We supply universities and research labs with teaching kits for automated driving. We want a four-wheel autonomous research vehicle chassis that steers like a car, with a cage for equipment and a place to work at, to sell complete.

1. Volume is 200 a year. Works cost is to stay below EUR 9,000 without computer, screen and sensors.
2. Size limits are 1,600 mm long, 1,550 mm high and, with the wheels straight, 850 mm wide. Ready to drive with its equipment it weighs at most 175 kg.
3. It carries 70 kg on its deck besides the equipment.
4. It reaches 7.5 km/h on the level. Laden, it climbs an 8 degree ramp and holds there with the power off.
5. It turns within a radius of 2.0 m at the outer front wheel.
6. It runs in dry weather on asphalt, paving and short grass, with 90 mm of ground clearance. All wheels stay down when one stands on a 40 mm step.
7. Supply is 48 V, to suit our chargers, with a continuous draw of 1,700 W. It drives for two hours on the level per charge, and one person changes the battery in ten minutes.
8. Laden, it stops from top speed within 2.5 m. If one brake fails, another must remain.
9. People on either side can stop it, and so does contact at front or rear. These stops cut the drive without software.
10. It can be pushed by hand without power.
11. It knows its steering angle at switch-on, without moving.
12. It takes our lidar (base 103 mm, 1/4-20 thread, two 4 mm pin holes 88.9 mm apart), which must see all round to 15 degrees below level. It also takes two satellite antennas on 5/8-11 studs at least 750 mm apart, a screen of 410 x 244 mm, keyboard and mouse, and a computer of 220 x 170 x 58 mm.
13. The keyboard's support bears 150 N from leaning hands, and each bumper a 300 N knock.

# The design

**What 245 kg asks of it**

At the brief's limits the laden vehicle weighs 175 + 70 = 245 kg, about 600 N on each wheel with the weight shared evenly. I use double that for bumps. A skid at a grip of 0.8 gives 245 x 9.81 x 0.8 = 1,900 N along the vehicle. On tyres of 210 mm radius and with a rolling resistance of 1.5%, the 8 degree ramp takes 245 x 9.81 x (0.139 + 0.015) x 0.21 = 78 N m at the driven wheels.

**A short wheelbase, with the battery between the axles**

With an inner lock of 31.4 degrees and kingpins 520 mm apart, a wheelbase of 660 mm turns in 1.8 m at the outer front wheel. A wheelbase of 900 mm would turn in 2.25 m and miss the target. The 660 mm leaves a well 166 mm wide between the tyres, so the 11 kg battery lies across it, low down, and slides out sideways.

Two rails of 30 x 30 x 3 tube carry a 2 mm steel deck. With 1,000 N at the rails' rear end, 360 mm behind the shock mounts, each rail sees 500 x 360 = 180 N m, which is 68 MPa in the full tube and about 80 MPa at the screw hole beside the mounts. Frame, bumpers and cage are sawn tube and laser-cut sheet, welded. At 200 a year, pressings would not repay their tools.

**One motor and a differential**

Two hub motors without gears would each need half the torque directly, and two drivers. A single motor with a solid axle would scrub: at full lock the outer rear wheel travels 1.6 times as far as the inner. So one 1.2 kW motor drives both rear wheels through a differential.

The motor gives 4.6 N m at 2,500 rpm. Two spur stages, 17:85 and 17:77, make 22.6:1. At 93% that is 97 N m and 110 rpm, or 8.7 km/h. A single stage would need a wheel of 385 teeth.

The gear case is two sand castings in A356, with bearing seats, joint and dowel holes machined. A die would cost too much for 200 sets a year. The spur gears and their shafts are 42CrMo4. Each half shaft runs in a sealed 6204 at the end of its tube. Its 20 mm seat is worst off in a sideways slide, just before the vehicle tips. One wheel then carries 1,200 N, and 960 N x 210 mm less 1,200 N x 25 mm leave 172 N m at the hub's inner end, or 219 MPa.

**Rigid axles on one ball each**

Double wishbones need two arms and their pivots at every wheel, which the cost target does not favour. Each axle is rigid instead. It hangs on one M16 rod end at the battery well, is held sideways by one lateral rod, and is sprung by two bought coil-over shocks. Lengthwise, the 1,900 N skid is little for the 55 kN rod end. It also bends the M16 shank, as the ground lies 164 mm below the rear ball and the shocks act 205 mm from it: 1,900 x 164 / 205 x cos 24° = 1,390 N. At 44 mm that is 61 N m, or 250 MPa in the thread, against about 750 for tempered 42CrMo4.

A 40 mm step under one wheel twists the axles by 3.6 degrees against each other, 1.8 each. The springs answer with 53 N m per axle, which takes 82 N off a wheel that carries 417 N empty. It stays on the ground. Rubber buffers limit roll so that the tyres keep off the deck.

**Steering that springing does not disturb**

If the rack sat on the frame, 25 mm of axle travel would pull a 124 mm tie rod 2.5 mm sideways, about 1.5 degrees at the wheel. So the rack housing is bolted to a plate on the axle beam.

Turning a standing front wheel takes about 0.8 x 600 N x 0.07 m = 34 N m. At full lock one arm has a lever of only 50 mm and the other 98 mm, so the rack needs about 1,000 N. The servo gives 28 N m / 0.018 m x 0.9 = 1,400 N. The whole 86 mm of travel is 0.76 of a pinion turn, so an absolute sensor on the pinion knows the angle at switch-on.

The kingpins are 16 mm. The sideways slide puts 127 N m and 960 N on two bushes 29.5 mm apart, up to 4.8 kN on one, or 19 MPa on the bronze.

**A hydraulic brake and a spring brake**

An electric actuator pushes one master cylinder with 800 N, which makes 16 bar and presses each caliper piston with 775 N. Four discs give 4 x 2 x 0.4 x 775 x 0.070 / 0.21 = 827 N, or 3.4 m/s² laden. One junction block feeds four hoses and a pressure sensor.

The second brake is a spring-applied one of 8 N m on the motor. Through the gears it holds 181 N m, against 70 N m on the ramp. A hand release frees it for pushing; a latch to keep it free isn't in the model yet.

**A stop loop of contacts**

Two stop buttons, one on each side of the deck, and three safety edges are wired normally closed in series. Each bumper carries one edge. The tray reaches 129 mm behind the rear one, so a slim edge of 470 mm is glued to the tray's rear lip. The loop feeds the contactor, the spring brake and the enable inputs of both drivers, so any of the five cuts the drive without software. While held, the start button bridges only the edges, so that the vehicle can back off.

Each bumper hangs on two 20 x 20 x 2 arms. Its bar and edge are 830 mm wide. Less the edge's 22 mm end caps, the rubber that switches reaches 393 mm to each side, past the straight tyres at 384 mm; a 500 mm edge would leave 156 mm open on each side. A 300 N knock at the bar's end bends the 10 mm bar beside its arm with 300 x 325 = 98 N m, or 195 MPa. The bar is therefore S355, as S235 would have only a fifth in hand. The knock loads the nearer arm with 928 N over 78 mm, or 92 MPa.

**Cage, console and a mast above the antennas**

The cage is 15 x 15 x 1.5 steel tube on six screwed feet, so it lifts off whole. Its sloping rear carries the screen. The keyboard tray stands on two stainless brackets. With 150 N on one corner, the slimmer part of a bracket sees about 100 MPa.

The antennas stand 865 mm apart on the roof. The lidar's beams start at about 1,354 mm. Its lowest beam has fallen 140 mm at the far edge of the farther antenna, 523 mm away, and still passes 70 mm above the antenna's top. A lidar on the roof itself would look into both antennas.

**Wiring and hoses**

The 48 V, 20 Ah battery feeds an isolator, fuses and contactor. Converters make 24 V and 12 V. The 48 V cables stay below the deck and pass the well's walls in grommets. Cables to the axles lie in bows for spring travel. The front brake hoses pass under the well's floor before their end fittings go on.

**Order of assembly and service**

The weldments are coated first. Battery, shelf and brake unit go into the frame. The axles, complete but for their wheels, are lifted in from below, then come bumpers, deck, side covers and wheels, and last the cage with its sensors. To change the battery, undo four side cover screws and two clamp screws, unplug its three leads and pull its handle.

**Check against the brief**

1. Cost: not costed. One motor, rigid axles, sand castings, laser-cut sheet and bought wheels with scooter tyres serve it, but a costed parts list has to show the EUR 9,000.
2. Size: met. It is 1,461 mm long over the tray's edge and front bumper, 830 mm wide over the bumpers with straight wheels and 1,388 mm high. At full lock the tyres span about 900 mm. Mass: 170 kg by the pieces' volumes, which leaves 5 kg for cables, hoses and oil; to be weighed.
3. Payload of 70 kg: met in the rails, 160 MPa with the load doubled for bumps, against 235 for S235. A point load on the deck's large rear bay is to be tested.
4. Speed: met, 8.7 km/h. Ramp: met, 97 N m against 78. Holding: met while both rear tyres grip, since the differential is open.
5. Turning: met, 1.8 m.
6. Clearance: met, 113 mm under the gear case's lugs. Step: met. The equipment on the deck is open, so rain is excluded.
7. Draw: about 1.2 / 0.85 + 0.25 = 1.66 kW, to be tested. Running time: 960 Wh / 350 W = 2.7 h, to be tested. Battery change: to be tested.
8. Stopping: 0.9 m of braking plus at most 0.7 m while the actuator moves, so met by calculation. Second brake: met. All four calipers share one circuit, and a leak leaves only the motor's spring brake. Alone it may skid the rear tyres, so its distance is to be tested.
9. Stop buttons: met. Contact: missed in part. The edges cover the tray's rear lip and the full width over the straight tyres. At full lock, though, a front tyre stands about 40 mm outside the bars, and the 850 mm allowed leave room for only 10 mm more on each side. Ultrasonic probes watch there, but through software. How to cover the front tyres at full lock has to be worked out before release; the model has nothing for it yet.
10. Pushing: to be tested. The hand release frees the brake, but the motor turns along at 22.6:1, and nothing steers by hand. That stays open: a latch for the release and a hand drive for the steering pinion have to be added.
11. Steering angle: met. After a stop nothing holds the steering, though the vehicle still rolls. This must change before release: the servo needs a spring brake that can be freed for pushing.
12. Equipment: met, with 865 mm between the antennas.
13. Bumper: met, 195 MPa in a bar of S355. Tray: met in the brackets, about 100 MPa against 210 for stainless steel 304; the 3 mm tabs that hold them and the cage's welds are to be tested.

design.py (build123d, millimetres) builds the pieces and their assembly, and ends with product, the parts list, where each made piece names the folder of its shop programs. Its other words: bodies: what moves as one, the first standing still; joins: how the copies of a body hold; joints: a tree, each at 0 in the pose drawn; stops: copies that meet at the end of a range; loops: pins that close a linkage; couples: gears, screws, belts and cables; rolls: how it runs on the floor; springs: their two ends; cables: drawn only; order: each copy with the way it comes from, and how far; show: about six seconds of the product at work; along: threaded on before the wire is fixed; bends: pressed aside as the other moves; carries: the load of its use; yearly: how many are made in a year; spec: the ratings, loads, sizes and flows of such a product; drives: what moves each axis; tools: tool points with their payload; tolerances: datums, sizes and fits that matter, by piece. Part 1 of 5:

FILE: design.py
"""Drive-by-wire research vehicle: rigid sprung axles, Ackermann steering, one drive motor, and an equipment cage.

x points to the vehicle's right, y forward, z up; the origin is on the floor below the middle of the rear axle.
"""

from functools import cache
from math import acos, atan2, cos, degrees, hypot, pi, radians, sin, sqrt, tan

from build123d import *


SIDES = (1, -1)  # right, left
X, Y, Z = Vector(1, 0, 0), Vector(0, 1, 0), Vector(0, 0, 1)
PITCH = {3: 0.5, 4: 0.7, 5: 0.8, 6: 1, 8: 1.25, 10: 1.5, 12: 1.75, 16: 2}  # ISO metric coarse
CLEAR = {3: 3.4, 4: 4.5, 5: 5.5, 6: 6.6, 8: 9, 10: 10.5, 16: 17}
PANEL_HOLE = 22.3  # IEC 60947-5-1 mounting hole: lamps, probes, sockets and buttons
SEAT_15, SEAT_25, SEAT_30, SEAT_47 = 15.01, 25.01, 30.01, 46.98  # seats of bearing rings that turn: m5 on shafts, N7 in hubs
BORE_35, BORE_42, BORE_47 = 35.01, 42.01, 47.01  # H7, for outer rings that stand still and slide in
DOWEL_GRIP, DOWEL_POSITION = 0.02, 0.04
CLINCH_HOLE, STANDOFF_HOLE = {4: 5.4, 5: 6.4, 6: 8.7}, 4.2  # self-clinching nuts and standoffs carry all threads in thin sheet
RIVET_HOLE, RIVET_SINK = 9, 11  # countersunk rivet nuts M6
PIVOT_HOLE, APEX_HOLE = 10.2, 16.2  # bolts of shock eyes and rod ends
FORK_PLAY = 0.2  # on each side of a ball in a welded fork, until its bolt draws the tabs in

# Running gear
WHEELBASE, TRACK, TYRE_R = 660, 645, 210
AXLE_Z = TYRE_R
HUB_FACE = 340  # from the middle of the vehicle to the wheel's mounting face
WHEEL_OFFSET = HUB_FACE - TRACK / 2
FRONT_WHEEL_TURN = -12
TREAD_BLOCKS, TREAD_DEPTH, BEAD_GRIP = 26, 2.5, 2.6
# Tubeless rim MT 3.50 x 10 (ISO 4249-3), as radius and distance from its middle: flange 14 high, 5 degree bead seat, hump and well
BEAD_R, LIP_R, WELL_R, RIM_WALL, RIM_HALF, LIP_HALF, BEAD_SEAT = 126.5, 140.5, 113.5, 4, 44.5, 51.5, 13
RIM_OUTSIDE = [(LIP_R, LIP_HALF), (LIP_R, RIM_HALF + 2), (BEAD_R, RIM_HALF, 2.5), (BEAD_R - BEAD_SEAT * tan(radians(5)), RIM_HALF - BEAD_SEAT), (BEAD_R + 0.8, 29, 2.5), (WELL_R, 19.5, 3)]
RIM_INSIDE = [(133, LIP_HALF), (121, RIM_HALF + 2), (120.5, 34), (WELL_R - RIM_WALL, 24)]
SPOKE_BACK, SPOKE_FACE, WHEEL_PAD, WHEEL_PAD_R, WHEEL_BOSS_R = 8, 31, 14, 64, 36
SPOKE = [(25, 13), (48, 11), (72, 16), (98, 27), (116, 47), (125, 38), (105, 16), (76, 5.5), (63, 0)]  # half of a forked spoke
STUD_CIRCLE, STUD_HOLE, NUT_SEAT, NUT_CONE, WHEEL_PILOT, VALVE_HOLE, VALVE_Z = 100, 11, 18, 60, 56, 11.3, -8  # 4 x 100 hub with cone seats; PVR70 valve
CAST_STOCK, DRAFT = 2, 2
CAP_SPIGOT, CAP_GROOVE, CAP_RING_Z = WHEEL_PILOT - 0.2, 53, (-5.5, -2.85)  # an O-ring 53 x 2, squeezed by a quarter, holds the cap in the wheel's bore
CAP_SECTION = [(50, -8), (CAP_SPIGOT, -8, 0.5), (CAP_SPIGOT, CAP_RING_Z[0]), (CAP_GROOVE, CAP_RING_Z[0]), (CAP_GROOVE, CAP_RING_Z[1]), (CAP_SPIGOT, CAP_RING_Z[1]), (CAP_SPIGOT, 0),
               (62, 0), (62, 13, 2), (0, 13), (0, 11), (50, 11)]
DISC_D, DISC_T, DISC_SHEET, DISC_BORE, DISC_CIRCLE, DISC_THREAD = 164, 3.8, 4, 52, 66, 10
HUB_BACK, HUB_BARREL, HUB_FLANGE, HUB_FLANGE_T, HUB_NOSE = -42, 80, 125, 10, 10  # from the mounting face
HUB_PILOT = HUB_BACK - 3  # the end of the spigot that centres the disc
HUB_OUTSIDE = [(DISC_BORE - 0.2, HUB_PILOT, 0.5), (DISC_BORE - 0.2, HUB_BACK), (HUB_BARREL, HUB_BACK, 1), (HUB_BARREL, -HUB_FLANGE_T), (HUB_FLANGE, -HUB_FLANGE_T, 1), (HUB_FLANGE, 0, 1), (55.9, 0), (55.9, HUB_NOSE, 1)]
FRONT_HUB_SECTION = [*HUB_OUTSIDE, (SEAT_47, HUB_NOSE, 0.5), (SEAT_47, HUB_NOSE - 14), (41, HUB_NOSE - 14), (41, HUB_BACK + 14), (SEAT_47, HUB_BACK + 14), (SEAT_47, HUB_PILOT, 0.5)]  # seats for 6204
REAR_HUB_SECTION = [*HUB_OUTSIDE, (20, HUB_NOSE, 0.5), (20, HUB_BACK, 0.5), (44, HUB_BACK), (44, HUB_PILOT, 0.5)]
SPACER_L = HUB_NOSE - HUB_BACK - 28
SPACER_SECTION = [(20.2, 0, 0.3), (28, 0, 0.3), (28, SPACER_L, 0.3), (20.2, SPACER_L, 0.3)]
CALIPER_X, CALIPER_PLATE_T, CALIPER_HOLES = 280, 6, [(68, 20), (68, -20)]
KEY_W, KEY_SHAFT, KEY_HUB = 6, 3.5, 2.8  # DIN 6885 for shafts of 20

# Deck and covers
DECK_HALF, DECK_REAR, DECK_FRONT, DECK_Z, DECK_T = 250, -265, 905, 472, 2
SKIRT_FRONT, SKIRT_REAR, SKIRT_CORNER = 35, 50, 88
LAMP_X, LAMP_Z, LAMP_D = 203, 423, 62
EAR = [(125, 0), (125, -44), (168, -SKIRT_CORNER)]  # inner edge of each lamp panel
BUTTON_X, STOP_Y, START_Y = 229, -128, -195
COVER_T, COVER_TOP, RIB_PITCH, RIB_GAP, RIB_DEPTH, RIB_COUNT, RIB_FIRST = 23, 469, 9, 4, 7, 8, -42
COVER_EDGE = [(123, 0), (123, -43, 7), (166, -87), (132, -113)]
COVER_SCREWS, COVER_THREAD = [(x, z) for x in (-88, 88) for z in (-49, -99)], 11.5
SIDE_COVER_W, SIDE_COVER_DEEP, SIDE_COVER_T, SIDE_COVER_TOP = 170, 62, 1.5, 436
SEAM_W, SEAM = 2, [(75, 230), (39, 160), (33, 156)]  # half of the seam low on each side cover
VALANCE_EDGE = [(690, 465), (690, 440), (738, 402, 20), (850, 402, 40), (898, 414, 4), (898, 465)]
SOCKET_Y, SOCKET_Z = 190, 446  # the charging socket stands in the left skirt, ahead of the tyre

# Frame
TUBE, TUBE_WALL, RAIL_X, FRAME_REAR, FRAME_FRONT = 30, 3, 185, -245, 855
FRAME_TOP = DECK_Z - DECK_T
FRAME_UNDER = FRAME_TOP - TUBE
DECK_SCREW_Y, FOOT_Y = (-50, 480), (-227, 140, 835)
WELL_Y, WELL_W, WELL_BOTTOM, FLOOR_Z, PLATE_T = 335, 166, 138, 163, 3
WELL_HALF = DECK_HALF - SIDE_COVER_T
SIDE_SCREWS = [(y, z) for y in (-71, 71) for z in (148, 424)]
GUSSET_X, GUSSET_T, GUSSET_EDGE = RAIL_X - TUBE / 2, 4, [(0, 150), (15, 150), (60, FRAME_UNDER), (60, 465), (0, 465)]
WELL_GROMMETS, DECK_GROMMETS = [(x, 422) for x in (-125, -25, 15, 125)], [(s * 65, WELL_Y) for s in (-1, 1)]
HOSE_GROMMETS, HOSE_HOLE = [(s * 105, 149) for s in SIDES], 12  # the front brake hoses pass under the well's floor
SHELF_Z, SHELF_HALF, SHELF_T, SHELF_SCREWS = 353, 215, 2, [(-140, 341), (140, 341)]
SHELF_PLAY = 0.3
BATTERY, CLAMP_W, CLAMP_SCREWS = (300, 150, 170), 70, [(172, -20), (172, 20)]
HANDLE_Y, HANDLE_W, HANDLE_OUT, HANDLE_Z = -55, 14, 38, (25, 145)
PAD_W, PAD_T, PAD_GAP = 20, 6, 4  # foam, squeezed by a third
SHROUD_BOTTOM, REAR_SHROUD, FRONT_SHROUD = 307, (185, 215), (110, 155)  # half width, depth
ISOLATOR_Y, ISOLATOR_Z = -83, 375
MOUNT_W, MOUNT_H, MOUNT_WALL, ARM_WALL = 30, 20, 4, 2
MOUNT_Y = PLATE_T + MOUNT_W / 2
MOUNT_EAR_T, MOUNT_PLAY, MOUNT_SCREWS, SHROUD_SCREW_X = 8, 0.3, (0, 35), 165
ARM_X, ARM_TUBE, ARM_ANGLE, BUMPER_Z, BUMPER_W, BUMPER_H, BAR_T = 80, 20, 45, 229, 830, 30, 10  # the edge switches past the straight tyres
BUMPER_REACH = (SHROUD_BOTTOM - BUMPER_Z) / tan(radians(ARM_ANGLE))
EDGE_SCREWS, EDGE_DEEP, EDGE_CAP = (-380, -190, 0, 190, 380), 36, 22

# Suspension
SHOCK_X, SHOCK_LEAN, SHOCK_STROKE, SHOCK_BALL_W, SHOCK_SEAT = RAIL_X, 24, 28, 20, 26
TAB_T, TAB_REACH, TAB_R = 4, 17, 13
SHOCK_LOW, SHOCK_HIGH, REAR_SHOCK_Y = 260, FRAME_UNDER - TAB_REACH, 42
SHOCK_L = (SHOCK_HIGH - SHOCK_LOW) / cos(radians(SHOCK_LEAN))
COIL_R, COIL_WIRE, COIL_TURNS = 17.5, 6, 11
APEX_REACH, APEX_TAB_T = 28, 8
APEX_EYE_D, APEX_EYE_W, APEX_BALL_D, APEX_BALL_W, APEX_STUD = 42, 15, 28.58, 21, 66  # ISO 12240-4 rod end M16
REAR_APEX = Vector(0, WELL_Y - WELL_W / 2 - APEX_REACH, 164)
FRONT_APEX = Vector(0, WELL_Y + WELL_W / 2 + APEX_REACH, 170)
EYE_D, EYE_W, BALL_D, BALL_W, EYE_L, EYE_THREAD = 26, 10.5, 19.05, 14, 43, 20  # ISO 12240-4 rod end M10
EYE_SPACER_D, EYE_SPACER_L = 14, 6  # it holds each rod end off its plate, so that the eye tilts 14 degrees
ROD_Y, ROD_EAR_X, HANGER_X, HANGER_REACH, EAR_T = (114, 712), -146, 75, 36, 8
BRACE_ANGLE, BRACE_FOOT = 35, 234
ROD_Z = AXLE_Z - EAR_T / 2 - EYE_SPACER_L - BALL_W / 2
ROD_HALF = (HANGER_X - ROD_EAR_X) / 2 - EYE_L + 16
LATERAL_ROD_SECTION = [(0, -ROD_HALF), (10, -ROD_HALF, 1), (10, 25 - ROD_HALF), (7.7, 25 - ROD_HALF), (7.7, 28 - ROD_HALF), (14, 28 - ROD_HALF, 0.5),
                       (14, ROD_HALF - 28, 0.5), (7.7, ROD_HALF - 28), (7.7, ROD_HALF - 25), (10, ROD_HALF - 25), (10, ROD_HALF, 1), (0, ROD_HALF)]
CRADLE_X, CRADLE_Z, CRADLE_REAR, CRADLE_FRONT, PROFILE = 150, 154, -150, 180, 40
PROFILE_SLOT = [(3, 20), (3, 18.2), (4.6, 18.2), (4.6, 16), (2.9, 14)]  # half of a slot 6, 20 series
PROFILE_CORE, PROFILE_THREAD = 10, 15
CHANNEL_HALF, CHANNEL_H, CHANNEL_LEG, CHANNEL_T, CHANNEL_Z = 178, 64, 35, 4, 158
PERCH_T, PERCH_SCREW_Y = 20, 35
CRADLE_BAR_T, CRADLE_BAR_EDGE = 12, [(170, -20, 3), (170, 20, 3), (110, 20), (40, 30)]
# Rubber buffers near each axle's ball limit bump and roll together, so that the tyres stay off the deck
BUFFER_D, BUFFER_H, BUFFER_STUD, POST_D = 30, 15, 10, 20
BUFFER_X, BUFFER_Y, BUFFER_GAP = (CRADLE_X, 130), (ROD_Y[0] + HANGER_REACH, 510), (9, 7)  # rear, front
POST_FOOT = (CRADLE_Z + PROFILE / 2 + BUFFER_GAP[0] + BUFFER_H, FRONT_APEX.Z + TUBE / 2 + BUFFER_GAP[1] + BUFFER_H)

# Rear axle; lengths along the gear shafts are taken from the middle of the gasket
CASE_X, CASE_RISE, GASKET_T, GASKET_SHEET = -40, 20, 0.5, 0.6  # the gasket as squeezed, and as cut
FIRST_MODULE, FINAL_MODULE, PINION_TEETH, COUNTER_TEETH, FINAL_TEETH, BACKLASH = 1.25, 2, 17, 85, 77, 0.12  # spur teeth
COUNTER_U = FINAL_MODULE * (PINION_TEETH + FINAL_TEETH) / 2
INPUT_U = COUNTER_U + FIRST_MODULE * (PINION_TEETH + COUNTER_TEETH) / 2
DRIVE_RATIO = COUNTER_TEETH / PINION_TEETH * FINAL_TEETH / PINION_TEETH
CASE_ROOM = [(0, 83), (COUNTER_U, 66), (INPUT_U, 54)]  # centre and radius of the room round each shaft
CASE_DEEP, CASE_WALL, CASE_LIP, CASE_PAD, CASE_BOSS, PLUG_BOSS = 37, 6, 10, 61, 54, 49
CASE_PARTING = GASKET_T / 2 - CAST_STOCK
LUG_OUT, LUG_R, LUG_H, SPOT_D, SPOT_DEEP = 13, 9, 14, 12, 2
END_FLOAT, LEAD_IN, PLUG_R, PLUG_RING_T = 0.3, 1, 10, 1
SPIGOT_BORE, ORING_GROOVE, ORING_Z = 42, 39, (-5.5, -2.85)  # O-ring 38 x 2, squeezed by a quarter
SCREW_LUGS = [(k, way * angle) for k, angle in ((0, 140), (0, 85), (1, 82), (2, 35)) for way in SIDES]
DOWEL_LUGS = [(0, 180), (2, 82)]
PLUGS = [(-22, 62), (105, 44), (70, -48)]  # drain, filler, breather; filled to the filler, the counter gear dips 12 and the differential's pocket 21
FLANGE_CIRCLE, FLANGE_ANGLES, FLANGE_T, FLANGE_THREAD = 72, (30, 150, 210, 330), 10, 17
MOTOR_CIRCLE, MOTOR_SPIGOT, MOTOR_THREAD, MOTOR_L, MOTOR_HEX, RELEASE_ANGLE = 100, 50, 14, 150, 12, 68
AXLE_TUBE, AXLE_WALL, AXLE_TUBE_END, TUBE_SOCKET = 40, 4, 242, 12
AXLE_FLANGE_SECTION = [(30, -8, 0.5), (41.96, -8, 0.5), (41.96, ORING_Z[0]), (ORING_GROOVE, ORING_Z[0]), (ORING_GROOVE, ORING_Z[1]), (41.96, ORING_Z[1]), (41.96, 0),
                       (90, 0, 0.5), (90, FLANGE_T, 1), (48, FLANGE_T), (48, 22, 1), (40.2, 22, 0.5), (40.2, TUBE_SOCKET), (27, TUBE_SOCKET), (27, 2.5), (30, 2.5)]
HOUSING_SECTION = [(40.2, -10, 0.5), (48, -10, 1), (48, 12), (76, 12, 1), (76, 32, 0.5), (BORE_47, 32, 0.5), (BORE_47, 18), (41, 18), (41, 12), (30, 12), (30, 0), (40.2, 0)]  # seat for 6204
RETAINER_CIRCLE, RETAINER_THREAD = 62, 12
SHAFT_SHOULDER, SHAFT_SEAT, SHAFT_SQUARE, SHAFT_KEY = 260, 89, 13, (48, 80)
DIFF_C, SIDE_GEAR_FACE, SIDE_GEAR_BACK, BEVEL_MODULE, BEVEL_HEEL, SIDE_TEETH, SPIDER_TEETH = 4, 8, 20, 3, 28, 16, 10
SIDE_HUB, SIDE_HUB_L, SPIDER_BACK, GEAR_WASHER_T = 24, 8, 26, 1  # each side gear runs on its hub, which also keeps its washer in place
CUP_BORE, CUP_FLATS, CUP_CORNER, WINDOW_D, WINDOW_Z = 62, 2 * (SPIDER_BACK + GEAR_WASHER_T), 9, 22, 9
CUP_CIRCLE, CUP_SCREWS, LOCK_PIN_R, LOCK_PIN_L = 88, 6, 34, 28
FINAL_FACE, FIRST_FACE = (-35, -15), (6, 20)
FINAL_GEAR_SECTION = [(18, -49, 0.5), (SEAT_25, -49, 0.5), (SEAT_25, -37), (31, -37), (31, -35), (FINAL_MODULE * (FINAL_TEETH + 2), -35), (FINAL_MODULE * (FINAL_TEETH + 2), -15),
                      (102.1, -15), (102.1, -17), (SIDE_HUB, -17, 0.5), (SIDE_HUB, -25), (18, -25)]
CUP_SECTION = [(CUP_FLATS - 1, -17), (102, -17, 0.5), (102, -9, 0.5), (76, -9), (76, 34, 2), (31, 34), (31, 37), (SEAT_25, 37), (SEAT_25, 49, 0.5), (18, 49, 0.5), (18, 33), (SIDE_HUB, 33),
               (SIDE_HUB, 25, 0.5), (CUP_FLATS - 1, 25)]
CROSS_PIN_SECTION = [(0, -37.5), (11.96, -37.5, 0.5), (11.96, 37.5, 0.5), (0, 37.5)]
COUNTERSHAFT_SECTION = [(0, -48), (SEAT_15, -48, 0.5), (SEAT_15, -37), (20, -37), (20, -35), (FINAL_MODULE * (PINION_TEETH + 2), -35), (FINAL_MODULE * (PINION_TEETH + 2), -14), (26, -14), (26, 6),
                        (20.03, 6), (20.03, 37, 0.5), (SEAT_15, 37), (SEAT_15, 48, 0.5), (0, 48)]
COUNTER_KEY = (6.5, 20.5)
COUNTER_GEAR_SECTION = [(20, 6, 0.5), (FIRST_MODULE * (COUNTER_TEETH + 2), 6), (FIRST_MODULE * (COUNTER_TEETH + 2), 20), (34, 20), (34, 22), (20, 22, 0.5)]
GEAR_SPACER_SECTION = [(20.1, 22, 0.3), (24, 22, 0.3), (24, 37, 0.3), (20.1, 37, 0.3)]
INPUT_END, INPUT_SOCKET, HEX_PLAY = 58, 16, 0.06
INPUT_SECTION = [(0, -48), (SEAT_15, -48, 0.5), (SEAT_15, -37), (18, -37), (18, 5), (FIRST_MODULE * (PINION_TEETH + 2), 5), (FIRST_MODULE * (PINION_TEETH + 2), 21), (18, 21), (18, 35), (29, 35, 1.2), (29, 37),
                 (SEAT_25, 37), (SEAT_25, INPUT_END, 1), (0, INPUT_END)]

# Front axle and steering
KINGPIN_X, BEAM_HALF, BEAM_W, BEAM_H, YOKE_T, YOKE_FROM = 260, 218, 40, 50, 8, 168
THRUST_T, KNUCKLE_PLAY = 2, 0.5  # the end play takes up the scatter of beam and thrust washers
KNUCKLE, KNUCKLE_H, BUSH_D, BUSH_L, SPINDLE_SPIGOT = 40, BEAM_H - 2 * THRUST_T - KNUCKLE_PLAY, 22, 16, 6
SPINDLE_SEAT = HUB_FACE + HUB_BACK - CALIPER_X
SPINDLE_SECTION = [(0, -5), (15.9, -5, 0.5), (15.9, 0), (32, 0), (32, 8, 1), (28, 8), (28, SPINDLE_SEAT), (20, SPINDLE_SEAT), (20, 69, 0.5), (13, 69), (13, 72), (16, 72), (16, 94, 1.5), (0, 94)]
KINGPIN_GRIP = BEAM_H + 2 * YOKE_T
KINGPIN_HEAD, KINGPIN_HEAD_H, KINGPIN_FLATS = 24, 5, 19  # a spanner holds the pin by two flats while its lock nut is turned
KINGPIN_SECTION = [(0, -KINGPIN_GRIP - 20), (12, -KINGPIN_GRIP - 20, 1.2), (12, -KINGPIN_GRIP - 2.5), (9.4, -KINGPIN_GRIP - 2.5), (9.4, -KINGPIN_GRIP), (15.96, -KINGPIN_GRIP, 0.5), (15.96, 0),
                   (KINGPIN_HEAD, 0), (KINGPIN_HEAD, KINGPIN_HEAD_H, 1), (0, KINGPIN_HEAD_H)]
LEVER_L, LEVER_ANGLE, LEVER_T, LEVER_TOP = 100, 16, 8, 227  # at full lock, arm and tie rod stay 30 degrees off one line
LEVER_END = (-LEVER_L * sin(radians(LEVER_ANGLE)), -LEVER_L * cos(radians(LEVER_ANGLE)))
INNER_LOCK, OUTER_LOCK, STOP_X, STOP_OUT = 31.5, 25, 208, 16
WISHBONE_ANGLE, APEX_BLOCK, APEX_BLOCK_Y, APEX_THREAD = 32, (40, 30, 60), 482, 34
RACK, RACK_PLAY, RACK_Y, RACK_HALF, RACK_THREAD, RACK_GAPS, RACK_MODULE, STEER_TEETH = 20, 0.06, 565, 95, 17, 8, 2, 18
RACK_SECTION = [(0, -RACK_HALF), (RACK - RACK_PLAY, -RACK_HALF, 1), (RACK - RACK_PLAY, RACK_HALF, 1), (0, RACK_HALF)]
RACK_Z = LEVER_TOP + EYE_SPACER_L + BALL_W / 2
JOINT_D, JOINT_BALL, JOINT_REACH, JOINT_STUD, TIE_ROD_D, TIE_ROD_SHANK, TIE_ROD_L = 26, 18, 13, 14, 12, 64, 98  # axial ball joint M12 with an M10 rod
STEER_R = RACK_MODULE * STEER_TEETH / 2
RACK_DROP = STEER_R - RACK_MODULE + RACK / 2  # from the pinion's axis to the middle of the rack
RACK_DEEP, STEER_FACE = 17, 18  # from the housing's cover to the rack's axis; the pinion's width
PINION_BACK, PINION_FRONT = -RACK_DEEP - STEER_FACE / 2, -RACK_DEEP + STEER_FACE / 2
STEER_BORE, STEER_SHAFT = 14, 13.98  # H7 on the reducer's h7 shaft: the pinion slides on by hand, so no press force reaches the reducer's bearings
CLIP_T, CLIP_GROOVE, CLIP_SLOT, CLIP_BACK, CLIP_LUG, CLIP_GAP, CLIP_HOLE = 1, 13.4, 1.1, 2.1, 3.5, 3.3, 1.7  # circlip DIN 471 for a shaft of 14
PINION_FLOAT, CLIP_LAND = 0.3, 2  # from the pinion to the clip's groove; shaft beyond the groove
# The pinion's hub runs in a 6806 in the housing, so that the pinion is carried on both sides of the rack; the circlip lies inside the hub
PINION_SHOULDER, PINION_SEAT, PINION_HUB_L, CLIP_ROOM = 33, PINION_FRONT + 0.5, 7, 23
STEER_PINION_SECTION = [(STEER_BORE, PINION_BACK, 0.5), (RACK_MODULE * (STEER_TEETH + 2), PINION_BACK), (RACK_MODULE * (STEER_TEETH + 2), PINION_FRONT), (PINION_SHOULDER, PINION_FRONT),
                        (PINION_SHOULDER, PINION_SEAT), (SEAT_30, PINION_SEAT), (SEAT_30, PINION_SEAT + PINION_HUB_L, 0.5), (CLIP_ROOM, PINION_SEAT + PINION_HUB_L, 0.5),
                        (CLIP_ROOM, PINION_FRONT), (STEER_BORE, PINION_FRONT, 0.5)]
STEER_KEY = (5, 9.3)  # DIN 6885 for a shaft of 14
BOX_HALF, BOX_BOTTOM, BOX_T, BOX_POCKET, BOX_POCKET_DEEP, BOX_BORE, BOX_COVER_T, BOX_PLATE_T = 42, -55, 45, BORE_42, 27, 20, 4, 6
BOX_EDGE, BOX_LEAD_IN = [(BOX_HALF, BOX_BOTTOM), (BOX_HALF, -4), (32, 32)], 0.5
RACK_BORE, COLLAR_D, COLLAR_L = 25, 34, 10
RACK_BUSH_SECTION = [(RACK, -20, 0.5), (RACK_BORE + 0.04, -20, 0.5), (RACK_BORE + 0.04, 0), (COLLAR_D, 0), (COLLAR_D, COLLAR_L, 0.5), (RACK, COLLAR_L, 0.5)]
RACK_VENT = (3, RACK / 2 + 1)  # a groove along the unloaded top of each bush lets the air pass from one boot to the other
RACK_TRAVEL = RACK_HALF - BOX_HALF - COLLAR_L  # until a ball joint meets its bush
BOOT_L, BOOT_WALL, BOOT_GRIP, BOOT_CUFF, BOOT_ROOT, BOOT_CREST, BOOT_FOLDS, BOOT_PITCH = 122, 1.5, 0.4, 38, 32, 46, 8, 11
CUFF_CLIP_D, CUFF_CLIP_W = 17.6, 5
REDUCER_CIRCLE, REDUCER_SPIGOT, REDUCER_THREAD = 70, 50, 9.5  # 60 mm planetary reducer flange
BOX_SCREWS, BOX_THREAD, LID_THREAD, SENSOR_SCREW_X = [(s * 18, deep) for s in SIDES for deep in (12, 34)], 12, 10, 19
LID_SCREWS = [(-34, -47), (34, -47), (-25, 25), (25, 25)]

BRAKE_X, BRAKE_Z, BRAKE_OUT, BRAKE_STROKE, BRAKE_SCREW_X = 10, 385, 22, 15, (-150, -40, 30, 90)
BRAKE_SCREWS = [(BRAKE_X + x, BRAKE_Z - BRAKE_OUT - 2) for x in BRAKE_SCREW_X]
MASTER_BORE, MASTER_D, MASTER_END, RESERVOIR_AT, RESERVOIR_OUT, RESERVOIR_TOP = 25.4, 36, 102, 60, 18, 77
FILLER_AT, FILLER_HOLE = (BRAKE_X + RESERVOIR_AT, WELL_Y - WELL_W / 2 - BRAKE_OUT - RESERVOIR_OUT), 64  # fingers reach the reservoir's cap through it
PORT_D, PORT_PITCH, PORT_THREAD, PORT_STUD, CALIPER_INLET = 10, 1, 9, 8, (91, 0)  # M10x1 ports with a flat face for a copper ring DIN 7603
# A banjo bolt holds the junction block on the master cylinder's outlet; the block's nose ends close to the well's wall, which stops it if it turns
JUNCTION_T, JUNCTION_DROP, JUNCTION_NOSE, JUNCTION_END, JUNCTION_PITCH, GALLERY_D = 24, 20, BRAKE_OUT - 1, 62, 22, 5
BANJO_L, BANJO_THREAD, BANJO_HOLE, BANJO_WAIST, BANJO_BORE = 35, 13, 10.2, 8.5, 3
HOSE_D, HOSE_BORE, HOSE_GRIP, FITTING_L, FITTING_HEX = 5, 2.2, 12, 20, 14

# Cage
CAGE, CAGE_WALL, KNEE_Z, ROOF_Z, LEAN = 15, 1.5, 745, 1030, 31.5
SLOPE_L = (ROOF_Z - KNEE_Z) / cos(radians(LEAN))
SLOPE_RUN = SLOPE_L * sin(radians(LEAN))
CAGE_X, CAGE_IN = DECK_HALF - CAGE / 2, DECK_HALF - CAGE
POST_Y, MID_RAIL_Z, SILL_PLATE_H, FRONT_PLATE_Z, SKIN_T = (105, 550), 629, 48, 655, 1.5
FOOT_T, FOOT_W, PROBE_TAB, SENSOR_PLATE_T = 3, 36, 38, 4
TIE_HOLES = [(-42, 615), (124, 562)]  # cable ties pass the front plate here
END_PROBE_X, REAR_PROBE_Z, PROBE_Z = 210, 497, 506
SCREEN, BEZEL, SCREEN_UP, MONITOR_SCREWS = (346, 218), 10, 186, [(x, y) for x in (-195, 195) for y in (-85, 0, 85)]
PORT_X, PORT_UP = (-146, -48, 48, 146), 36
TRAY_Z, TRAY_HALF, TRAY_DEEP, TRAY_LIP, TRAY_GAP = 730, 240, 212, 17, 3
TRAY_EDGE_W, TRAY_EDGE_H, TRAY_EDGE_DEEP = 470, 14, 20  # on the flat of the tray's rear lip
BRACKET_X, BRACKET_T, BRACKET_SCREW_X, BRACKET_SCREW_Z, TRAY_SCREW_Y = 222, 3, 207, (640, 695), (-25, -187)
MAST_Y, MAST_TUBE, MAST_WALL, MAST_TOP, MAST_BASE, MAST_BASE_T, MAST_SEAT_T = 335, 30, 2, 1270, (110, 100), 4, 6
MAST_TUBE_Y, MAST_SCREWS = 47, [(x, y) for x in (-42, 42) for y in (-28, 28)]
TILT_W, TILT_L, TILT_LEG, TILT_T, TILT_PLAY, LIDAR_Z, TILT_SCREW_Y, TILT_SCREW_Z = 130, 124, 35, 3, 0.4, 1315, 45, 1292
LIDAR_PINS, LIDAR_HOLE = 88.9, 6.8  # puck lidar base: 1/4-20 UNC between two pin holes
LIDAR_PIN_D, LIDAR_PIN_L, DIAMOND_D, DIAMOND_W, DIAMOND_LAND = 4, 8, 3.98, 3, 1  # a round dowel places the lidar and a diamond pin aims it
ROOF_TUBE_Y = (DECK_REAR + SLOPE_RUN + 10, DECK_FRONT - SLOPE_RUN - 10)
ANTENNA_REACH, STEM_CIRCLE, STEM_H, STUD_D, STUD_PITCH = 32, 40, 52, 15.875, 25.4 / 11  # 5/8-11 UNC survey stud
STEM_SECTION = [(0, 0), (55, 0, 0.5), (55, 5, 0.5), (25, 5), (25, STEM_H, 1), (12.6, STEM_H), (12.6, STEM_H + 4), (STUD_D, STEM_H + 4), (STUD_D, STEM_H + 16, 1.5), (0, STEM_H + 16)]
ANTENNA_PLUG = (44, 33, -8)
RADAR_SLOT, RADAR_WINDOW = (790, 831), (836, 855)  # the window ends clear of the bend
RADAR_Z, RADAR_SCREW_X, CAMERA_Z, CAMERA_SCREWS, INTERFACE_X, INTERFACE_Z, INTERFACE_SCREW_X = 825, 11, 872, [(-9, -20), (9, -20)], 190, 777, 15

# Electrics: length, width, height and the middle of each unit; two ears lie fore and aft of it
UNIT_EAR = 7
CONVERTER, STEER_DRIVER, CONTACTOR, FUSE_BLOCK = (64, 74, 32), (52, 118, 40), (44, 42, 45), (44, 42, 32)
CONVERTER_AT, STEER_DRIVER_AT, CONTACTOR_AT, FUSE_BLOCK_AT = [(35, 0), (-40, 0)], (-112, 0), (-178, -38), (-178, 38)
BOARD, BOARD_T, BOARD_AT, STANDOFF_H = (110, 80), 1.6, (145, 0), 8
BOARD_HOLES = [(x, y) for x in (-50, 50) for y in (-35, 35)]
HEADERS = {"24 V": (-48, -14), "receiver": (-48, 6), "CAN 2": (-48, 21), "brake": (-34, -33), "coil": (-18, -33), "spring brake": (-8, -33), "lamps": (2, -33), "start": (15, -33), "stop": (28, -33),
           "rear edge": (38, -33), "front edge": (48, -22), "tray edge": (48, 0), "precharge": (48, 23), "pressure": (-32, 33), "CAN 1": (-14, 33), "angle": (6, 33), "battery": (26, 33)}  # plugs on the board
COMPUTER, ROUTER, SWITCH, NAVIGATOR, PROBE_UNIT, RECEIVER, OUTLETS = (220, 170, 58), (92, 72, 52), (100, 50, 32), (110, 90, 38), (60, 50, 32), (30, 40, 22), (46, 84, 24)
COMPUTER_AT, ROUTER_AT, SWITCH_AT, NAVIGATOR_AT, PROBE_UNIT_AT, RECEIVER_AT, OUTLETS_AT = (-60, 624), (90, 85), (100, 420), (-80, 40), (140, -130), (160, 10), (0, WELL_Y)
SHELF_UNITS = [(CONVERTER, CONVERTER_AT[0]), (CONVERTER, CONVERTER_AT[1]), (STEER_DRIVER, STEER_DRIVER_AT), (CONTACTOR, CONTACTOR_AT), (FUSE_BLOCK, FUSE_BLOCK_AT)]
DECK_UNITS = [(COMPUTER, COMPUTER_AT), (ROUTER, ROUTER_AT), (SWITCH, SWITCH_AT), (NAVIGATOR, NAVIGATOR_AT), (PROBE_UNIT, PROBE_UNIT_AT), (RECEIVER, RECEIVER_AT), (OUTLETS, OUTLETS_AT)]
SHELF_UNIT_SCREWS, DECK_UNIT_SCREWS = ([(x, y + way * (size[1] / 2 + UNIT_EAR)) for size, (x, y) in units for way in SIDES] for units in (SHELF_UNITS, DECK_UNITS))

UP, DOWN = (Align.CENTER, Align.CENTER, Align.MIN), (Align.CENTER, Align.CENTER, Align.MAX)


# ---------------------------------------------------------------- sketches and features


def at(origin, z=Z, x=None):
    return Plane(Vector(origin), x_dir=x, z_dir=z).location


def polar(r, angle, centre=(0, 0)):
    return centre[0] + r * cos(radians(angle)), centre[1] + r * sin(radians(angle))


def ring(circle, count, start=0):
    return [polar(circle / 2, start + 360 * k / count) for k in range(count)]


def both_sides(half):
    """An outline that is symmetric about its second axis."""
    return [*half, *[(-p[0], *p[1:]) for p in reversed(half) if p[0]]]


def outline(points, plane=Plane.XY):
    """A closed sketch; a third number rounds that corner."""
    with BuildSketch(plane) as sketch:
        with BuildLine():
            Polyline(*[p[:2] for p in points], close=True)
        make_face()
        for p in points:
            if len(p) > 2:
                fillet(sketch.vertices().sort_by_distance((p[0], p[1], 0))[0], p[2])
    return sketch.sketch


def corners(section):
    """Radius and height of each corner of a turned section of (diameter, height, chamfer)."""
    points, out = [Vector(p[0] / 2, p[1]) for p in section], []
    for k, (p, given) in enumerate(zip(points, section)):
        near = (points[k - 1], points[(k + 1) % len(points)])
        out += [p + (q - p).normalized() * given[2] for q in near] if len(given) > 2 else [p]
    return [(p.X, p.Y) for p in out]


def half_section(section):
    return outline(corners(section), Plane.XZ)


def strip(path, t, plane, r=None):
    """The section of a bent sheet: the metal lies left of the path, and bends have the inside radius r (t if left out)."""
    points = [Vector(*p) for p in path]
    lefts = [Z.cross((b - a).normalized()) for a, b in zip(points, points[1:])]
    near, far = [path[0]], [tuple(points[0] + lefts[0] * t)[:2]]
    for p, a, b in zip(points[1:], lefts, lefts[1:]):
        radii = ((r or t) + t, r or t)[:: 1 if a.cross(b).Z > 0 else -1]
        near.append((p.X, p.Y, radii[0]))
        far.append((*tuple(p + (a + b) * (t / (1 + a.dot(b))))[:2], radii[1]))
    return outline([*near, path[-1], tuple(points[-1] + lefts[-1] * t)[:2], *reversed(far)], plane)


def lug(base, tip, r):
    """A sketch that tapers from a straight foot, base wide on the x axis, to a round end about tip."""
    touch = [degrees(atan2(-tip[1], s * base / 2 - tip[0])) + s * degrees(acos(r / hypot(s * base / 2 - tip[0], tip[1]))) for s in SIDES]
    with BuildSketch() as sketch:
        with BuildLine():
            Polyline(polar(r, touch[1], tip), (-base / 2, 0), (base / 2, 0), polar(r, touch[0], tip))
            ThreePointArc(polar(r, touch[0], tip), polar(r, degrees(atan2(tip[1], tip[0])), tip), polar(r, touch[1], tip))
        make_face()
    return sketch.sketch


def case_outline(out, z):
    """The gear case's outline, out from the room round its three shafts."""
    (u0, r0), (u1, r1), (u2, r2) = [(u, r + out) for u, r in CASE_ROOM]
    slant = degrees(acos((r0 - r2) / (u2 - u0)))
    with BuildSketch(Plane.XY.offset(z)) as sketch:
        with BuildLine():
            ThreePointArc(polar(r0, slant), (-r0, 0), polar(r0, -slant))
            Line(polar(r0, -slant), polar(r2, -slant, (u2, 0)))
            ThreePointArc(polar(r2, -slant, (u2, 0)), (u2 + r2, 0), polar(r2, slant, (u2, 0)))
            Line(polar(r2, slant, (u2, 0)), polar(r0, slant))
        make_face()
    return sketch.sketch


def tooth_half_angle(module, teeth, r, pressure=20, backlash=BACKLASH):
    """Half the angle that an involute tooth spans at radius r."""
    pitch_r = module * teeth / 2
    base = pitch_r * cos(radians(pressure))
    involute = lambda radius: tan(a := acos(min(base / radius, 1))) - a
    return degrees((pi * module - backlash) / 4 / pitch_r + involute(pitch_r) - involute(r))


def tooth_gaps(module, teeth, z):
    """The gaps of a spur gear whose first tooth lies on x."""
    root, tip = module * (teeth / 2 - 1.25), module * (teeth / 2 + 1.2)
    start = max(root, module * teeth / 2 * cos(radians(20)))
    flanks = [[polar(r, way * (180 / teeth - tooth_half_angle(module, teeth, r))) for r in (root, start, (start + tip) / 2, tip)] for way in SIDES]
    with BuildSketch() as gap:
        with BuildLine():
            for flank in flanks:
                ThreePointArc(*flank[1:])
            Polyline(flanks[0][1], *([flanks[0][0], flanks[1][0]] if start > root else []), flanks[1][1])
            Line(flanks[0][3], flanks[1][3])
        make_face()
    with BuildSketch(Plane.XY.offset(z)) as gaps:
        with PolarLocations(0, teeth, 180 / teeth):
            add(gap.sketch)
    return gaps.sketch


def holes(plane, points, d, depth):
    """Holes from a plane, against its normal."""
    with Locations(plane), Locations(*points):
        Cylinder(d / 2, depth, align=DOWN, mode=Mode.SUBTRACT)


def drill_depth(d, thread):
    return thread + 2 * PITCH[d]


def blind_threads(plane, points, d, thread):
    holes(plane, points, d, thread)
    holes(plane, points, round(d - PITCH[d], 1), drill_depth(d, thread))


def keyseat(r, span, width=KEY_W, depth=KEY_SHAFT):
    """A closed keyseat on the +x side of a shaft along z."""
    with BuildSketch(Plane.YZ.offset(r - depth)) as seat:
        with Locations((0, sum(span) / 2)):
            SlotOverall(span[1] - span[0], width, rotation=90)
    extrude(seat.sketch, depth + 1, mode=Mode.SUBTRACT)


def keyway(width, to):
    Box(to, width, 300, align=(Align.MIN, Align.CENTER, Align.CENTER), mode=Mode.SUBTRACT)


def hexagon(across, z):
    with BuildSketch(Plane.XY.offset(z)) as sketch:
        RegularPolygon(across / 2, 6, major_radius=False)
    return sketch.sketch


def turned(section):
    with BuildPart() as part:
        revolve(half_section(section), Axis.Z)
    return part.part


def plate(sketch, t, *bores):
    """A flat piece on z = 0; bores are (diameter, points)."""
    with BuildPart() as part:
        extrude(sketch, t, Z)
        for d, points in bores:
            holes(Plane.XY.offset(t), points, d, t)
    return part.part


def tube_corner(wall):
    return wall + 0.5


def box_tube(w, h, wall, length, mitres=(0, 0), bores=()):
    """Hollow section along x from 0, w along y and h along z; mitres turn the cuts about z; bores are (plane, points, diameter, depth)."""
    start, end = (w * tan(radians(m)) for m in mitres)
    with BuildPart() as part:
        with BuildSketch(Plane.YZ.offset(-2 * w)):
            RectangleRounded(w, h, tube_corner(wall))
            RectangleRounded(w - 2 * wall, h - 2 * wall, tube_corner(wall) - wall, mode=Mode.SUBTRACT)
        extrude(amount=length + 4 * w)
        extrude(outline([(-start, -w), (length - end, -w), (length + end, w), (start, w)]), h, both=True, mode=Mode.INTERSECT)
        for bore in bores:
            holes(*bore)
    return part.part


def cage_tube(length, mitres=(0, 0)):
    return box_tube(CAGE, CAGE, CAGE_WALL, length, mitres)


def rectangle(x0, y0, x1, y1, r=None):
    return outline([(x, y, r) if r else (x, y) for x, y in ((x0, y0), (x1, y0), (x1, y1), (x0, y1))])


# ---------------------------------------------------------------- frame


RAIL_HOLES = [(y - FRAME_REAR, 0, TUBE / 2) for y in (*DECK_SCREW_Y, *FOOT_Y)]


def make_frame_rail():
    with BuildPart() as part:
        add(box_tube(TUBE, TUBE, TUBE_WALL, FRAME_FRONT - FRAME_REAR))
        with Locations(RAIL_HOLES):
            CounterSinkHole(RIVET_HOLE / 2, RIVET_SINK / 2, TUBE_WALL, 90)
    return part.part


def make_frame_cross_tube():
    return box_tube(TUBE, TUBE, TUBE_WALL, 2 * RAIL_X - TUBE)


def make_rod_hanger():
    return box_tube(TUBE, TUBE, TUBE_WALL, FRAME_UNDER - AXLE_Z - EAR_T / 2)


def make_hanger_brace():
    """It takes the side load of the rear axle from the hanger's foot up to the frame."""
    return box_tube(ARM_TUBE, ARM_TUBE, ARM_WALL, (FRAME_UNDER - BRACE_FOOT) / cos(radians(BRACE_ANGLE)), (BRACE_ANGLE - 90, BRACE_ANGLE))


def buffer_post(foot):
    with BuildPart() as part:
        Cylinder(POST_D / 2, FRAME_UNDER - foot, align=DOWN)
        blind_threads(Plane.XY, [(0, 0)], 8, BUFFER_STUD + 3)
    return part.part


def make_rear_buffer_post():
    return buffer_post(POST_FOOT[0])


def make_front_buffer_post():
    return buffer_post(POST_FOOT[1])


def make_hanger_foot():
    reach = HANGER_REACH + TUBE / 2 + 5
    with BuildPart() as part:
        extrude(rectangle(-20, 0, 20, reach + 14, 6), EAR_T)
        holes(Plane.XY.offset(EAR_T), [(0, reach)], PIVOT_HOLE, EAR_T)
    return part.part


def make_shock_tab():
    return plate(lug(40, (0, TAB_REACH), TAB_R), TAB_T, (PIVOT_HOLE, [(0, TAB_REACH)]))


def make_apex_tab():
    return plate(lug(46, (0, APEX_REACH), 18), APEX_TAB_T, (APEX_HOLE, [(0, APEX_REACH)]))


def well_wall(nuts=()):
    """A wall of the battery well in x and z, its outer face on y = 0. It carries the deck between the rails, and has an ear at each upper corner for a side cover."""
    flat, ear, inner = WELL_HALF - 2 * PLATE_T, SIDE_SCREWS[1][1], RAIL_X - TUBE / 2 - 0.5
    face = Plane.XZ
    with BuildPart() as part:
        extrude(outline(both_sides([(flat, WELL_BOTTOM), (flat, ear + 10), (RAIL_X + TUBE, ear + 10), (RAIL_X + TUBE, FRAME_UNDER), (inner, FRAME_UNDER), (inner, FRAME_TOP)]), face), -PLATE_T)
        extrude(strip([(-WELL_HALF, 24), (-WELL_HALF, 0), (WELL_HALF, 0), (WELL_HALF, 24)], PLATE_T, Plane.XY.offset(ear - 10)), 20)
        with Locations([(s * flat, 0, ear - 12) for s in SIDES]):
            Box(8, 2 * PLATE_T, 4, mode=Mode.SUBTRACT)  # bend relief
        holes(face, WELL_GROMMETS, 20, PLATE_T)
        holes(face, HOSE_GROMMETS, HOSE_HOLE, PLATE_T)
        holes(face, SHELF_SCREWS, CLEAR[5], PLATE_T)
        for s in SIDES:
            holes(Plane((s * WELL_HALF, WELL_W / 2 + SIDE_SCREWS[1][0], ear), z_dir=X * s), [(0, 0)], CLINCH_HOLE[5], PLATE_T)
        if nuts:
            holes(face, nuts, CLINCH_HOLE[5], PLATE_T)
    return part.part


def make_rear_well_wall():
    return well_wall(BRAKE_SCREWS)


def make_front_well_wall():
    return well_wall()


def make_well_gusset():
    """It takes the axles' drive and braking force from the well's floor up to a rail."""
    return plate(outline(GUSSET_EDGE), GUSSET_T)


def make_valance():
    return plate(outline(VALANCE_EDGE), PLATE_T)


def make_well_floor():
    drop = WELL_BOTTOM - FLOOR_Z
    with BuildPart() as part:
        extrude(strip([(WELL_HALF, drop), (WELL_HALF, 0), (-WELL_HALF, 0), (-WELL_HALF, drop)], PLATE_T, Plane.XZ), WELL_W / 2 - PLATE_T, both=True)
        holes(Plane.XY, [(s * x, y) for s in SIDES for x, y in CLAMP_SCREWS], CLINCH_HOLE[6], PLATE_T)
        for s in SIDES:
            holes(Plane((s * WELL_HALF, 0, -FLOOR_Z), x_dir=Y * s, z_dir=X * s), SIDE_SCREWS[::2], CLINCH_HOLE[5], PLATE_T)
    return part.part


def shroud(half, depth):
    """Three walls under the frame: the end wall's outer face on y = 0, the lower edge on z = 0."""
    with BuildPart() as part:
        extrude(strip([(-half, depth), (-half, 0), (half, 0), (half, depth)], PLATE_T, Plane.XY), FRAME_UNDER - SHROUD_BOTTOM)
        holes(Plane.YZ.offset(half), [(MOUNT_Y + y, MOUNT_H / 2) for y in MOUNT_SCREWS], CLEAR[8], 2 * half)
    return part.part


def make_rear_shroud():
    with BuildPart() as part:
        add(shroud(*REAR_SHROUD))
        holes(Plane.XZ, [(x, COVER_TOP + z - SHROUD_BOTTOM) for x, z in COVER_SCREWS], CLEAR[5], PLATE_T)
        holes(Plane.YZ.offset(REAR_SHROUD[0]), [(ISOLATOR_Y - FRAME_REAR, ISOLATOR_Z - SHROUD_BOTTOM)], PANEL_HOLE, PLATE_T)
        holes(Plane.XZ, [(s * SHROUD_SCREW_X, MOUNT_H / 2) for s in SIDES], CLEAR[6], PLATE_T)
    return part.part


def make_front_shroud():
    return shroud(*FRONT_SHROUD)


def make_shelf():
    half = WELL_W / 2 - PLATE_T - SHELF_PLAY
    with BuildPart() as part:
        extrude(strip([(half, -20), (half, 0), (-half, 0), (-half, -20)], SHELF_T, Plane.YZ), SHELF_HALF, both=True)
        holes(Plane.XZ.offset(half), [(x, z - SHELF_Z) for x, z in SHELF_SCREWS], CLINCH_HOLE[5], 2 * half)
        holes(Plane.XY, SHELF_UNIT_SCREWS, CLINCH_HOLE[4], SHELF_T)
        holes(Plane.XY, [(BOARD_AT[0] + x, BOARD_AT[1] + y) for x, y in BOARD_HOLES], STANDOFF_HOLE, SHELF_T)
    return part.part

def make_battery_clamp():
    end, top = BATTERY[0] / 2 + PAD_GAP, BATTERY[2] + PAD_GAP
    with BuildPart() as part:
        extrude(strip([(end - 30, top), (end, top), (end, 0), (end + 30, 0)], SHELF_T, Plane.XZ), CLAMP_W / 2, both=True)
        holes(Plane.XY.offset(SHELF_T), CLAMP_SCREWS, CLEAR[6], SHELF_T)
    return part.part


# ---------------------------------------------------------------- deck, covers and bumpers


def make_deck():
    t, bend = DECK_T, 2 * DECK_T
    step = WELL_Y - SIDE_COVER_W / 2 - 1
    skirt = [(DECK_REAR, -bend - 1), (DECK_REAR + bend, -bend - 1), (DECK_REAR + bend, -bend), (DECK_FRONT - bend, -bend), (DECK_FRONT - bend, -bend - 1), (DECK_FRONT, -bend - 1), (DECK_FRONT, -SKIRT_FRONT, 3),
             (step, -SKIRT_FRONT), (step, -SKIRT_REAR, 3), (-185, -SKIRT_REAR, 70), (-226, -SKIRT_CORNER, 12), (DECK_REAR, -SKIRT_CORNER, 2)]
    with BuildPart() as part:
        extrude(strip([(DECK_HALF, -bend - 1), (DECK_HALF, 0), (-DECK_HALF, 0), (-DECK_HALF, -bend - 1)], t, Plane.XZ.offset(-DECK_REAR - bend)), DECK_FRONT - DECK_REAR - 2 * bend, Y)
        extrude(strip([(DECK_FRONT, -SKIRT_FRONT), (DECK_FRONT, 0), (DECK_REAR, 0), (DECK_REAR, -SKIRT_CORNER)], t, Plane.YZ), DECK_HALF - bend, both=True)
        for s in SIDES:
            extrude(outline(skirt, Plane.YZ.offset(s * DECK_HALF)), t, X * -s)
        window = both_sides([(EAR[0][0], 1), *EAR[1:], (EAR[2][0], -SKIRT_CORNER - 1)])
        extrude(outline(window, Plane.XZ.offset(-DECK_REAR)), bend + 2, Y, mode=Mode.SUBTRACT)
        holes(Plane.XZ.offset(-DECK_REAR), [(s * LAMP_X, LAMP_Z - DECK_Z) for s in SIDES], PANEL_HOLE, t)
        holes(Plane.XY, [(BUTTON_X, STOP_Y), (-BUTTON_X, STOP_Y), (BUTTON_X, START_Y)], PANEL_HOLE, t)
        holes(Plane.XY, [(s * RAIL_X, y) for s in SIDES for y in (*DECK_SCREW_Y, *FOOT_Y)], CLEAR[6], t)
        holes(Plane.YZ.offset(t - DECK_HALF), [(SOCKET_Y, SOCKET_Z - DECK_Z)], PANEL_HOLE, t)
        holes(Plane.XY, DECK_GROMMETS, 30, t)
        holes(Plane.XY, [FILLER_AT], FILLER_HOLE, t)
        holes(Plane.XY, DECK_UNIT_SCREWS, CLINCH_HOLE[4], t)
    return part.part


def make_side_cover():
    """Its face on x = 0, looking to +x."""
    half, t = SIDE_COVER_W / 2, SIDE_COVER_T
    with BuildPart() as part:
        extrude(strip([(-SIDE_COVER_DEEP, -half), (0, -half), (0, half), (-SIDE_COVER_DEEP, half)], t, Plane.XY.offset(WELL_BOTTOM)), SIDE_COVER_TOP - WELL_BOTTOM)
        holes(Plane.YZ, SIDE_SCREWS, CLEAR[5], t)
        with BuildSketch(Plane.YZ):
            with Locations([(s * 25, 390) for s in SIDES]):
                SlotOverall(52, 8, rotation=90)  # vents for the electrics
            seam = both_sides(SEAM)
            for ends in zip(seam[::2], seam[1::2]):
                SlotCenterPoint((Vector(ends[0]) + Vector(ends[1])) / 2, ends[0], SEAM_W)
        extrude(amount=-t, mode=Mode.SUBTRACT)
        with BuildSketch(Plane.XZ):
            with Locations((-42, 300)):
                SlotOverall(170, 12, rotation=90)
        extrude(amount=half, both=True, mode=Mode.SUBTRACT)
    return part.part


def make_ribbed_cover():
    """Heat sink of the drive controller; its back on z = 0, its upper edge on y = 0."""
    with BuildPart() as part:
        extrude(outline(both_sides(COVER_EDGE)), COVER_T, Z)
        with Locations([(0, RIB_FIRST - k * RIB_PITCH, COVER_T) for k in range(RIB_COUNT)]):
            Box(400, RIB_GAP, RIB_DEPTH, align=DOWN, mode=Mode.SUBTRACT)
        blind_threads(Plane(z_dir=-Z, x_dir=-X, origin=(0, 0, 0)), COVER_SCREWS, 5, COVER_THREAD)
    return part.part


MOUNT_HALF = [half - PLATE_T - MOUNT_PLAY - MOUNT_EAR_T for half, _ in (REAR_SHROUD, FRONT_SHROUD)]


def make_rear_bumper_mount():
    screws = [(MOUNT_HALF[0] + s * SHROUD_SCREW_X, 0) for s in SIDES]
    return box_tube(MOUNT_W, MOUNT_H, MOUNT_WALL, 2 * MOUNT_HALF[0], bores=[(Plane.XZ.offset(MOUNT_W / 2), screws, 6, MOUNT_WALL)])


def make_front_bumper_mount():
    return box_tube(MOUNT_W, MOUNT_H, MOUNT_WALL, 2 * MOUNT_HALF[1])


def make_bumper_ear():
    """It closes one end of a bumper mount and is screwed to the shroud's side."""
    return plate(rectangle(PLATE_T - MOUNT_W / 2, -MOUNT_H / 2, MOUNT_SCREWS[1] + 10, MOUNT_H / 2, 3), MOUNT_EAR_T, (8, [(y, 0) for y in MOUNT_SCREWS]))


def make_bumper_arm():
    return box_tube(ARM_TUBE, ARM_TUBE, ARM_WALL, BUMPER_REACH / cos(radians(ARM_ANGLE)), (90 - ARM_ANGLE, -ARM_ANGLE))


def make_bumper_bar():
    return plate(rectangle(-BUMPER_W / 2, -BUMPER_H / 2, BUMPER_W / 2, BUMPER_H / 2, 4), BAR_T, (CLEAR[5], [(x, 0) for x in EDGE_SCREWS]))


# ---------------------------------------------------------------- wheels, hubs and brakes


def make_hub_cap():
    return turned(CAP_SECTION)


def hub(section, driven=False):
    with BuildPart() as part:
        revolve(half_section(section), Axis.Z)
        holes(Plane.XY, ring(STUD_CIRCLE, 4), 10, HUB_FLANGE_T)
        blind_threads(Plane((0, 0, HUB_BACK), X, -Z), ring(DISC_CIRCLE, 4, 45), 6, DISC_THREAD)
        if driven:
            keyway(KEY_W, 10 + KEY_HUB)
    return part.part


def make_front_hub():
    return hub(FRONT_HUB_SECTION)


def make_rear_hub():
    return hub(REAR_HUB_SECTION, driven=True)


def make_bearing_spacer():
    return turned(SPACER_SECTION)


def make_brake_disc(stock=0):
    """The blank has stock on both faces for the grinder."""
    t, top = DISC_T + 2 * stock, Plane.XY.offset(DISC_T + stock)
    with BuildPart() as part:
        with Locations(top):
            Cylinder(DISC_D / 2, t, align=DOWN)
        holes(top, [(0, 0)], DISC_BORE, t)
        holes(top, ring(DISC_CIRCLE, 4, 45), CLEAR[6], t)
        holes(top, ring(STUD_CIRCLE, 4), 12, t)  # a key reaches the wheel studs through these
        holes(top, ring(144, 12) + ring(124, 12, 15), 7, t)
    return part.part


def make_front_caliper_plate():
    return plate(outline([(20, -18), (52, -31, 10), (80, -31, 10), (80, 31, 10), (52, 31, 10), (20, 18)]), CALIPER_PLATE_T, (CLEAR[8], CALIPER_HOLES))


def make_rear_caliper_plate():
    """It also keeps the axle's outer bearing in its housing."""
    edge = [(-40, -36, 22), (40, -36, 20), (80, -31, 10), (80, 31, 10), (40, 36, 20), (-40, 36, 22)]
    return plate(outline(edge), CALIPER_PLATE_T, (CLEAR[8], CALIPER_HOLES), (41, [(0, 0)]), (CLEAR[6], ring(RETAINER_CIRCLE, 4, 45)))


# For the hoses to the rear right, rear left, front right and front left caliper, and for the pressure sensor
JUNCTION_PORTS = [at((0, JUNCTION_END, JUNCTION_T / 2), Y, X), at((0, 2 * JUNCTION_PITCH, 0), -Z, Y),
                  *[at((-JUNCTION_DROP, k * JUNCTION_PITCH, JUNCTION_T / 2), -X, Z) for k in (1, 2, 0)]]


def make_junction_block():
    """The banjo bolt's hole along z, with x up. One gallery, drilled through the end port, joins it to all five ports."""
    with BuildPart() as part:
        extrude(rectangle(-JUNCTION_DROP, -JUNCTION_NOSE, JUNCTION_T / 2, JUNCTION_END), JUNCTION_T)
        holes(Plane.XY.offset(JUNCTION_T), [(0, 0)], BANJO_HOLE, JUNCTION_T)
        holes(JUNCTION_PORTS, [(0, 0)], PORT_D, PORT_THREAD)
        holes(JUNCTION_PORTS, [(0, 0)], PORT_D - PORT_PITCH, PORT_THREAD + 2 * PORT_PITCH)
        holes(JUNCTION_PORTS[0], [(0, 0)], GALLERY_D, JUNCTION_END)
        holes(JUNCTION_PORTS[2:], [(0, 0)], GALLERY_D, JUNCTION_DROP)
    return part.part


# ---------------------------------------------------------------- rear axle


def lug_points(lugs, side):
    return [polar(CASE_ROOM[k][1] + LUG_OUT, side * angle, (CASE_ROOM[k][0], 0)) for k, angle in lugs]


def flange_points(side):
    return [polar(FLANGE_CIRCLE / 2, angle + side * CASE_RISE) for angle in FLANGE_ANGLES]


def motor_points():
    return [polar(MOTOR_CIRCLE / 2, 45 + 90 * k, (INPUT_U, 0)) for k in range(4)]


def case_bosses(side):
    """Centre, radius and height of each boss on a case half."""
    own = [((INPUT_U, 0), 34, CASE_PAD), *[(p, 9, CASE_PAD) for p in motor_points()]] if side > 0 else [((INPUT_U, 0), 25, CASE_BOSS), *[((u, -v), PLUG_R, PLUG_BOSS) for u, v in PLUGS]]
    return [((0, 0), 45, CASE_PAD), ((COUNTER_U, 0), 25, CASE_BOSS), *own]


def case_bores(side):
    """Centre, diameter and the two ends of each bore: seats for 6005 and 6202, the input seal and two registers. The right seats are deeper, so that closing the case loads no bearing."""
    wide, narrow = (CASE_DEEP + width + END_FLOAT * (side > 0) for width in (12, 11))
    own = [(BORE_47, CASE_DEEP, wide), (40, wide, CASE_PAD), (MOTOR_SPIGOT, CASE_PAD - 3, CASE_PAD)] if side > 0 else [(BORE_35, CASE_DEEP, narrow), (30, narrow, narrow + 1)]
    return [(0, BORE_47, CASE_DEEP, wide), (0, SPIGOT_BORE, wide, CASE_PAD), (COUNTER_U, BORE_35, CASE_DEEP, narrow), (COUNTER_U, 30, narrow, narrow + 1), *[(INPUT_U, *bore) for bore in own]]


def case_mouths(side):
    """Centre, diameter and height of the mouths that a bearing enters from inside, and of those that a seal enters from outside."""
    return [(u, d, start) for u, d, start, _ in case_bores(side) if start == CASE_DEEP], [(0, SPIGOT_BORE, CASE_PAD), *[(INPUT_U, 40, CASE_PAD - 3)] * (side > 0)]
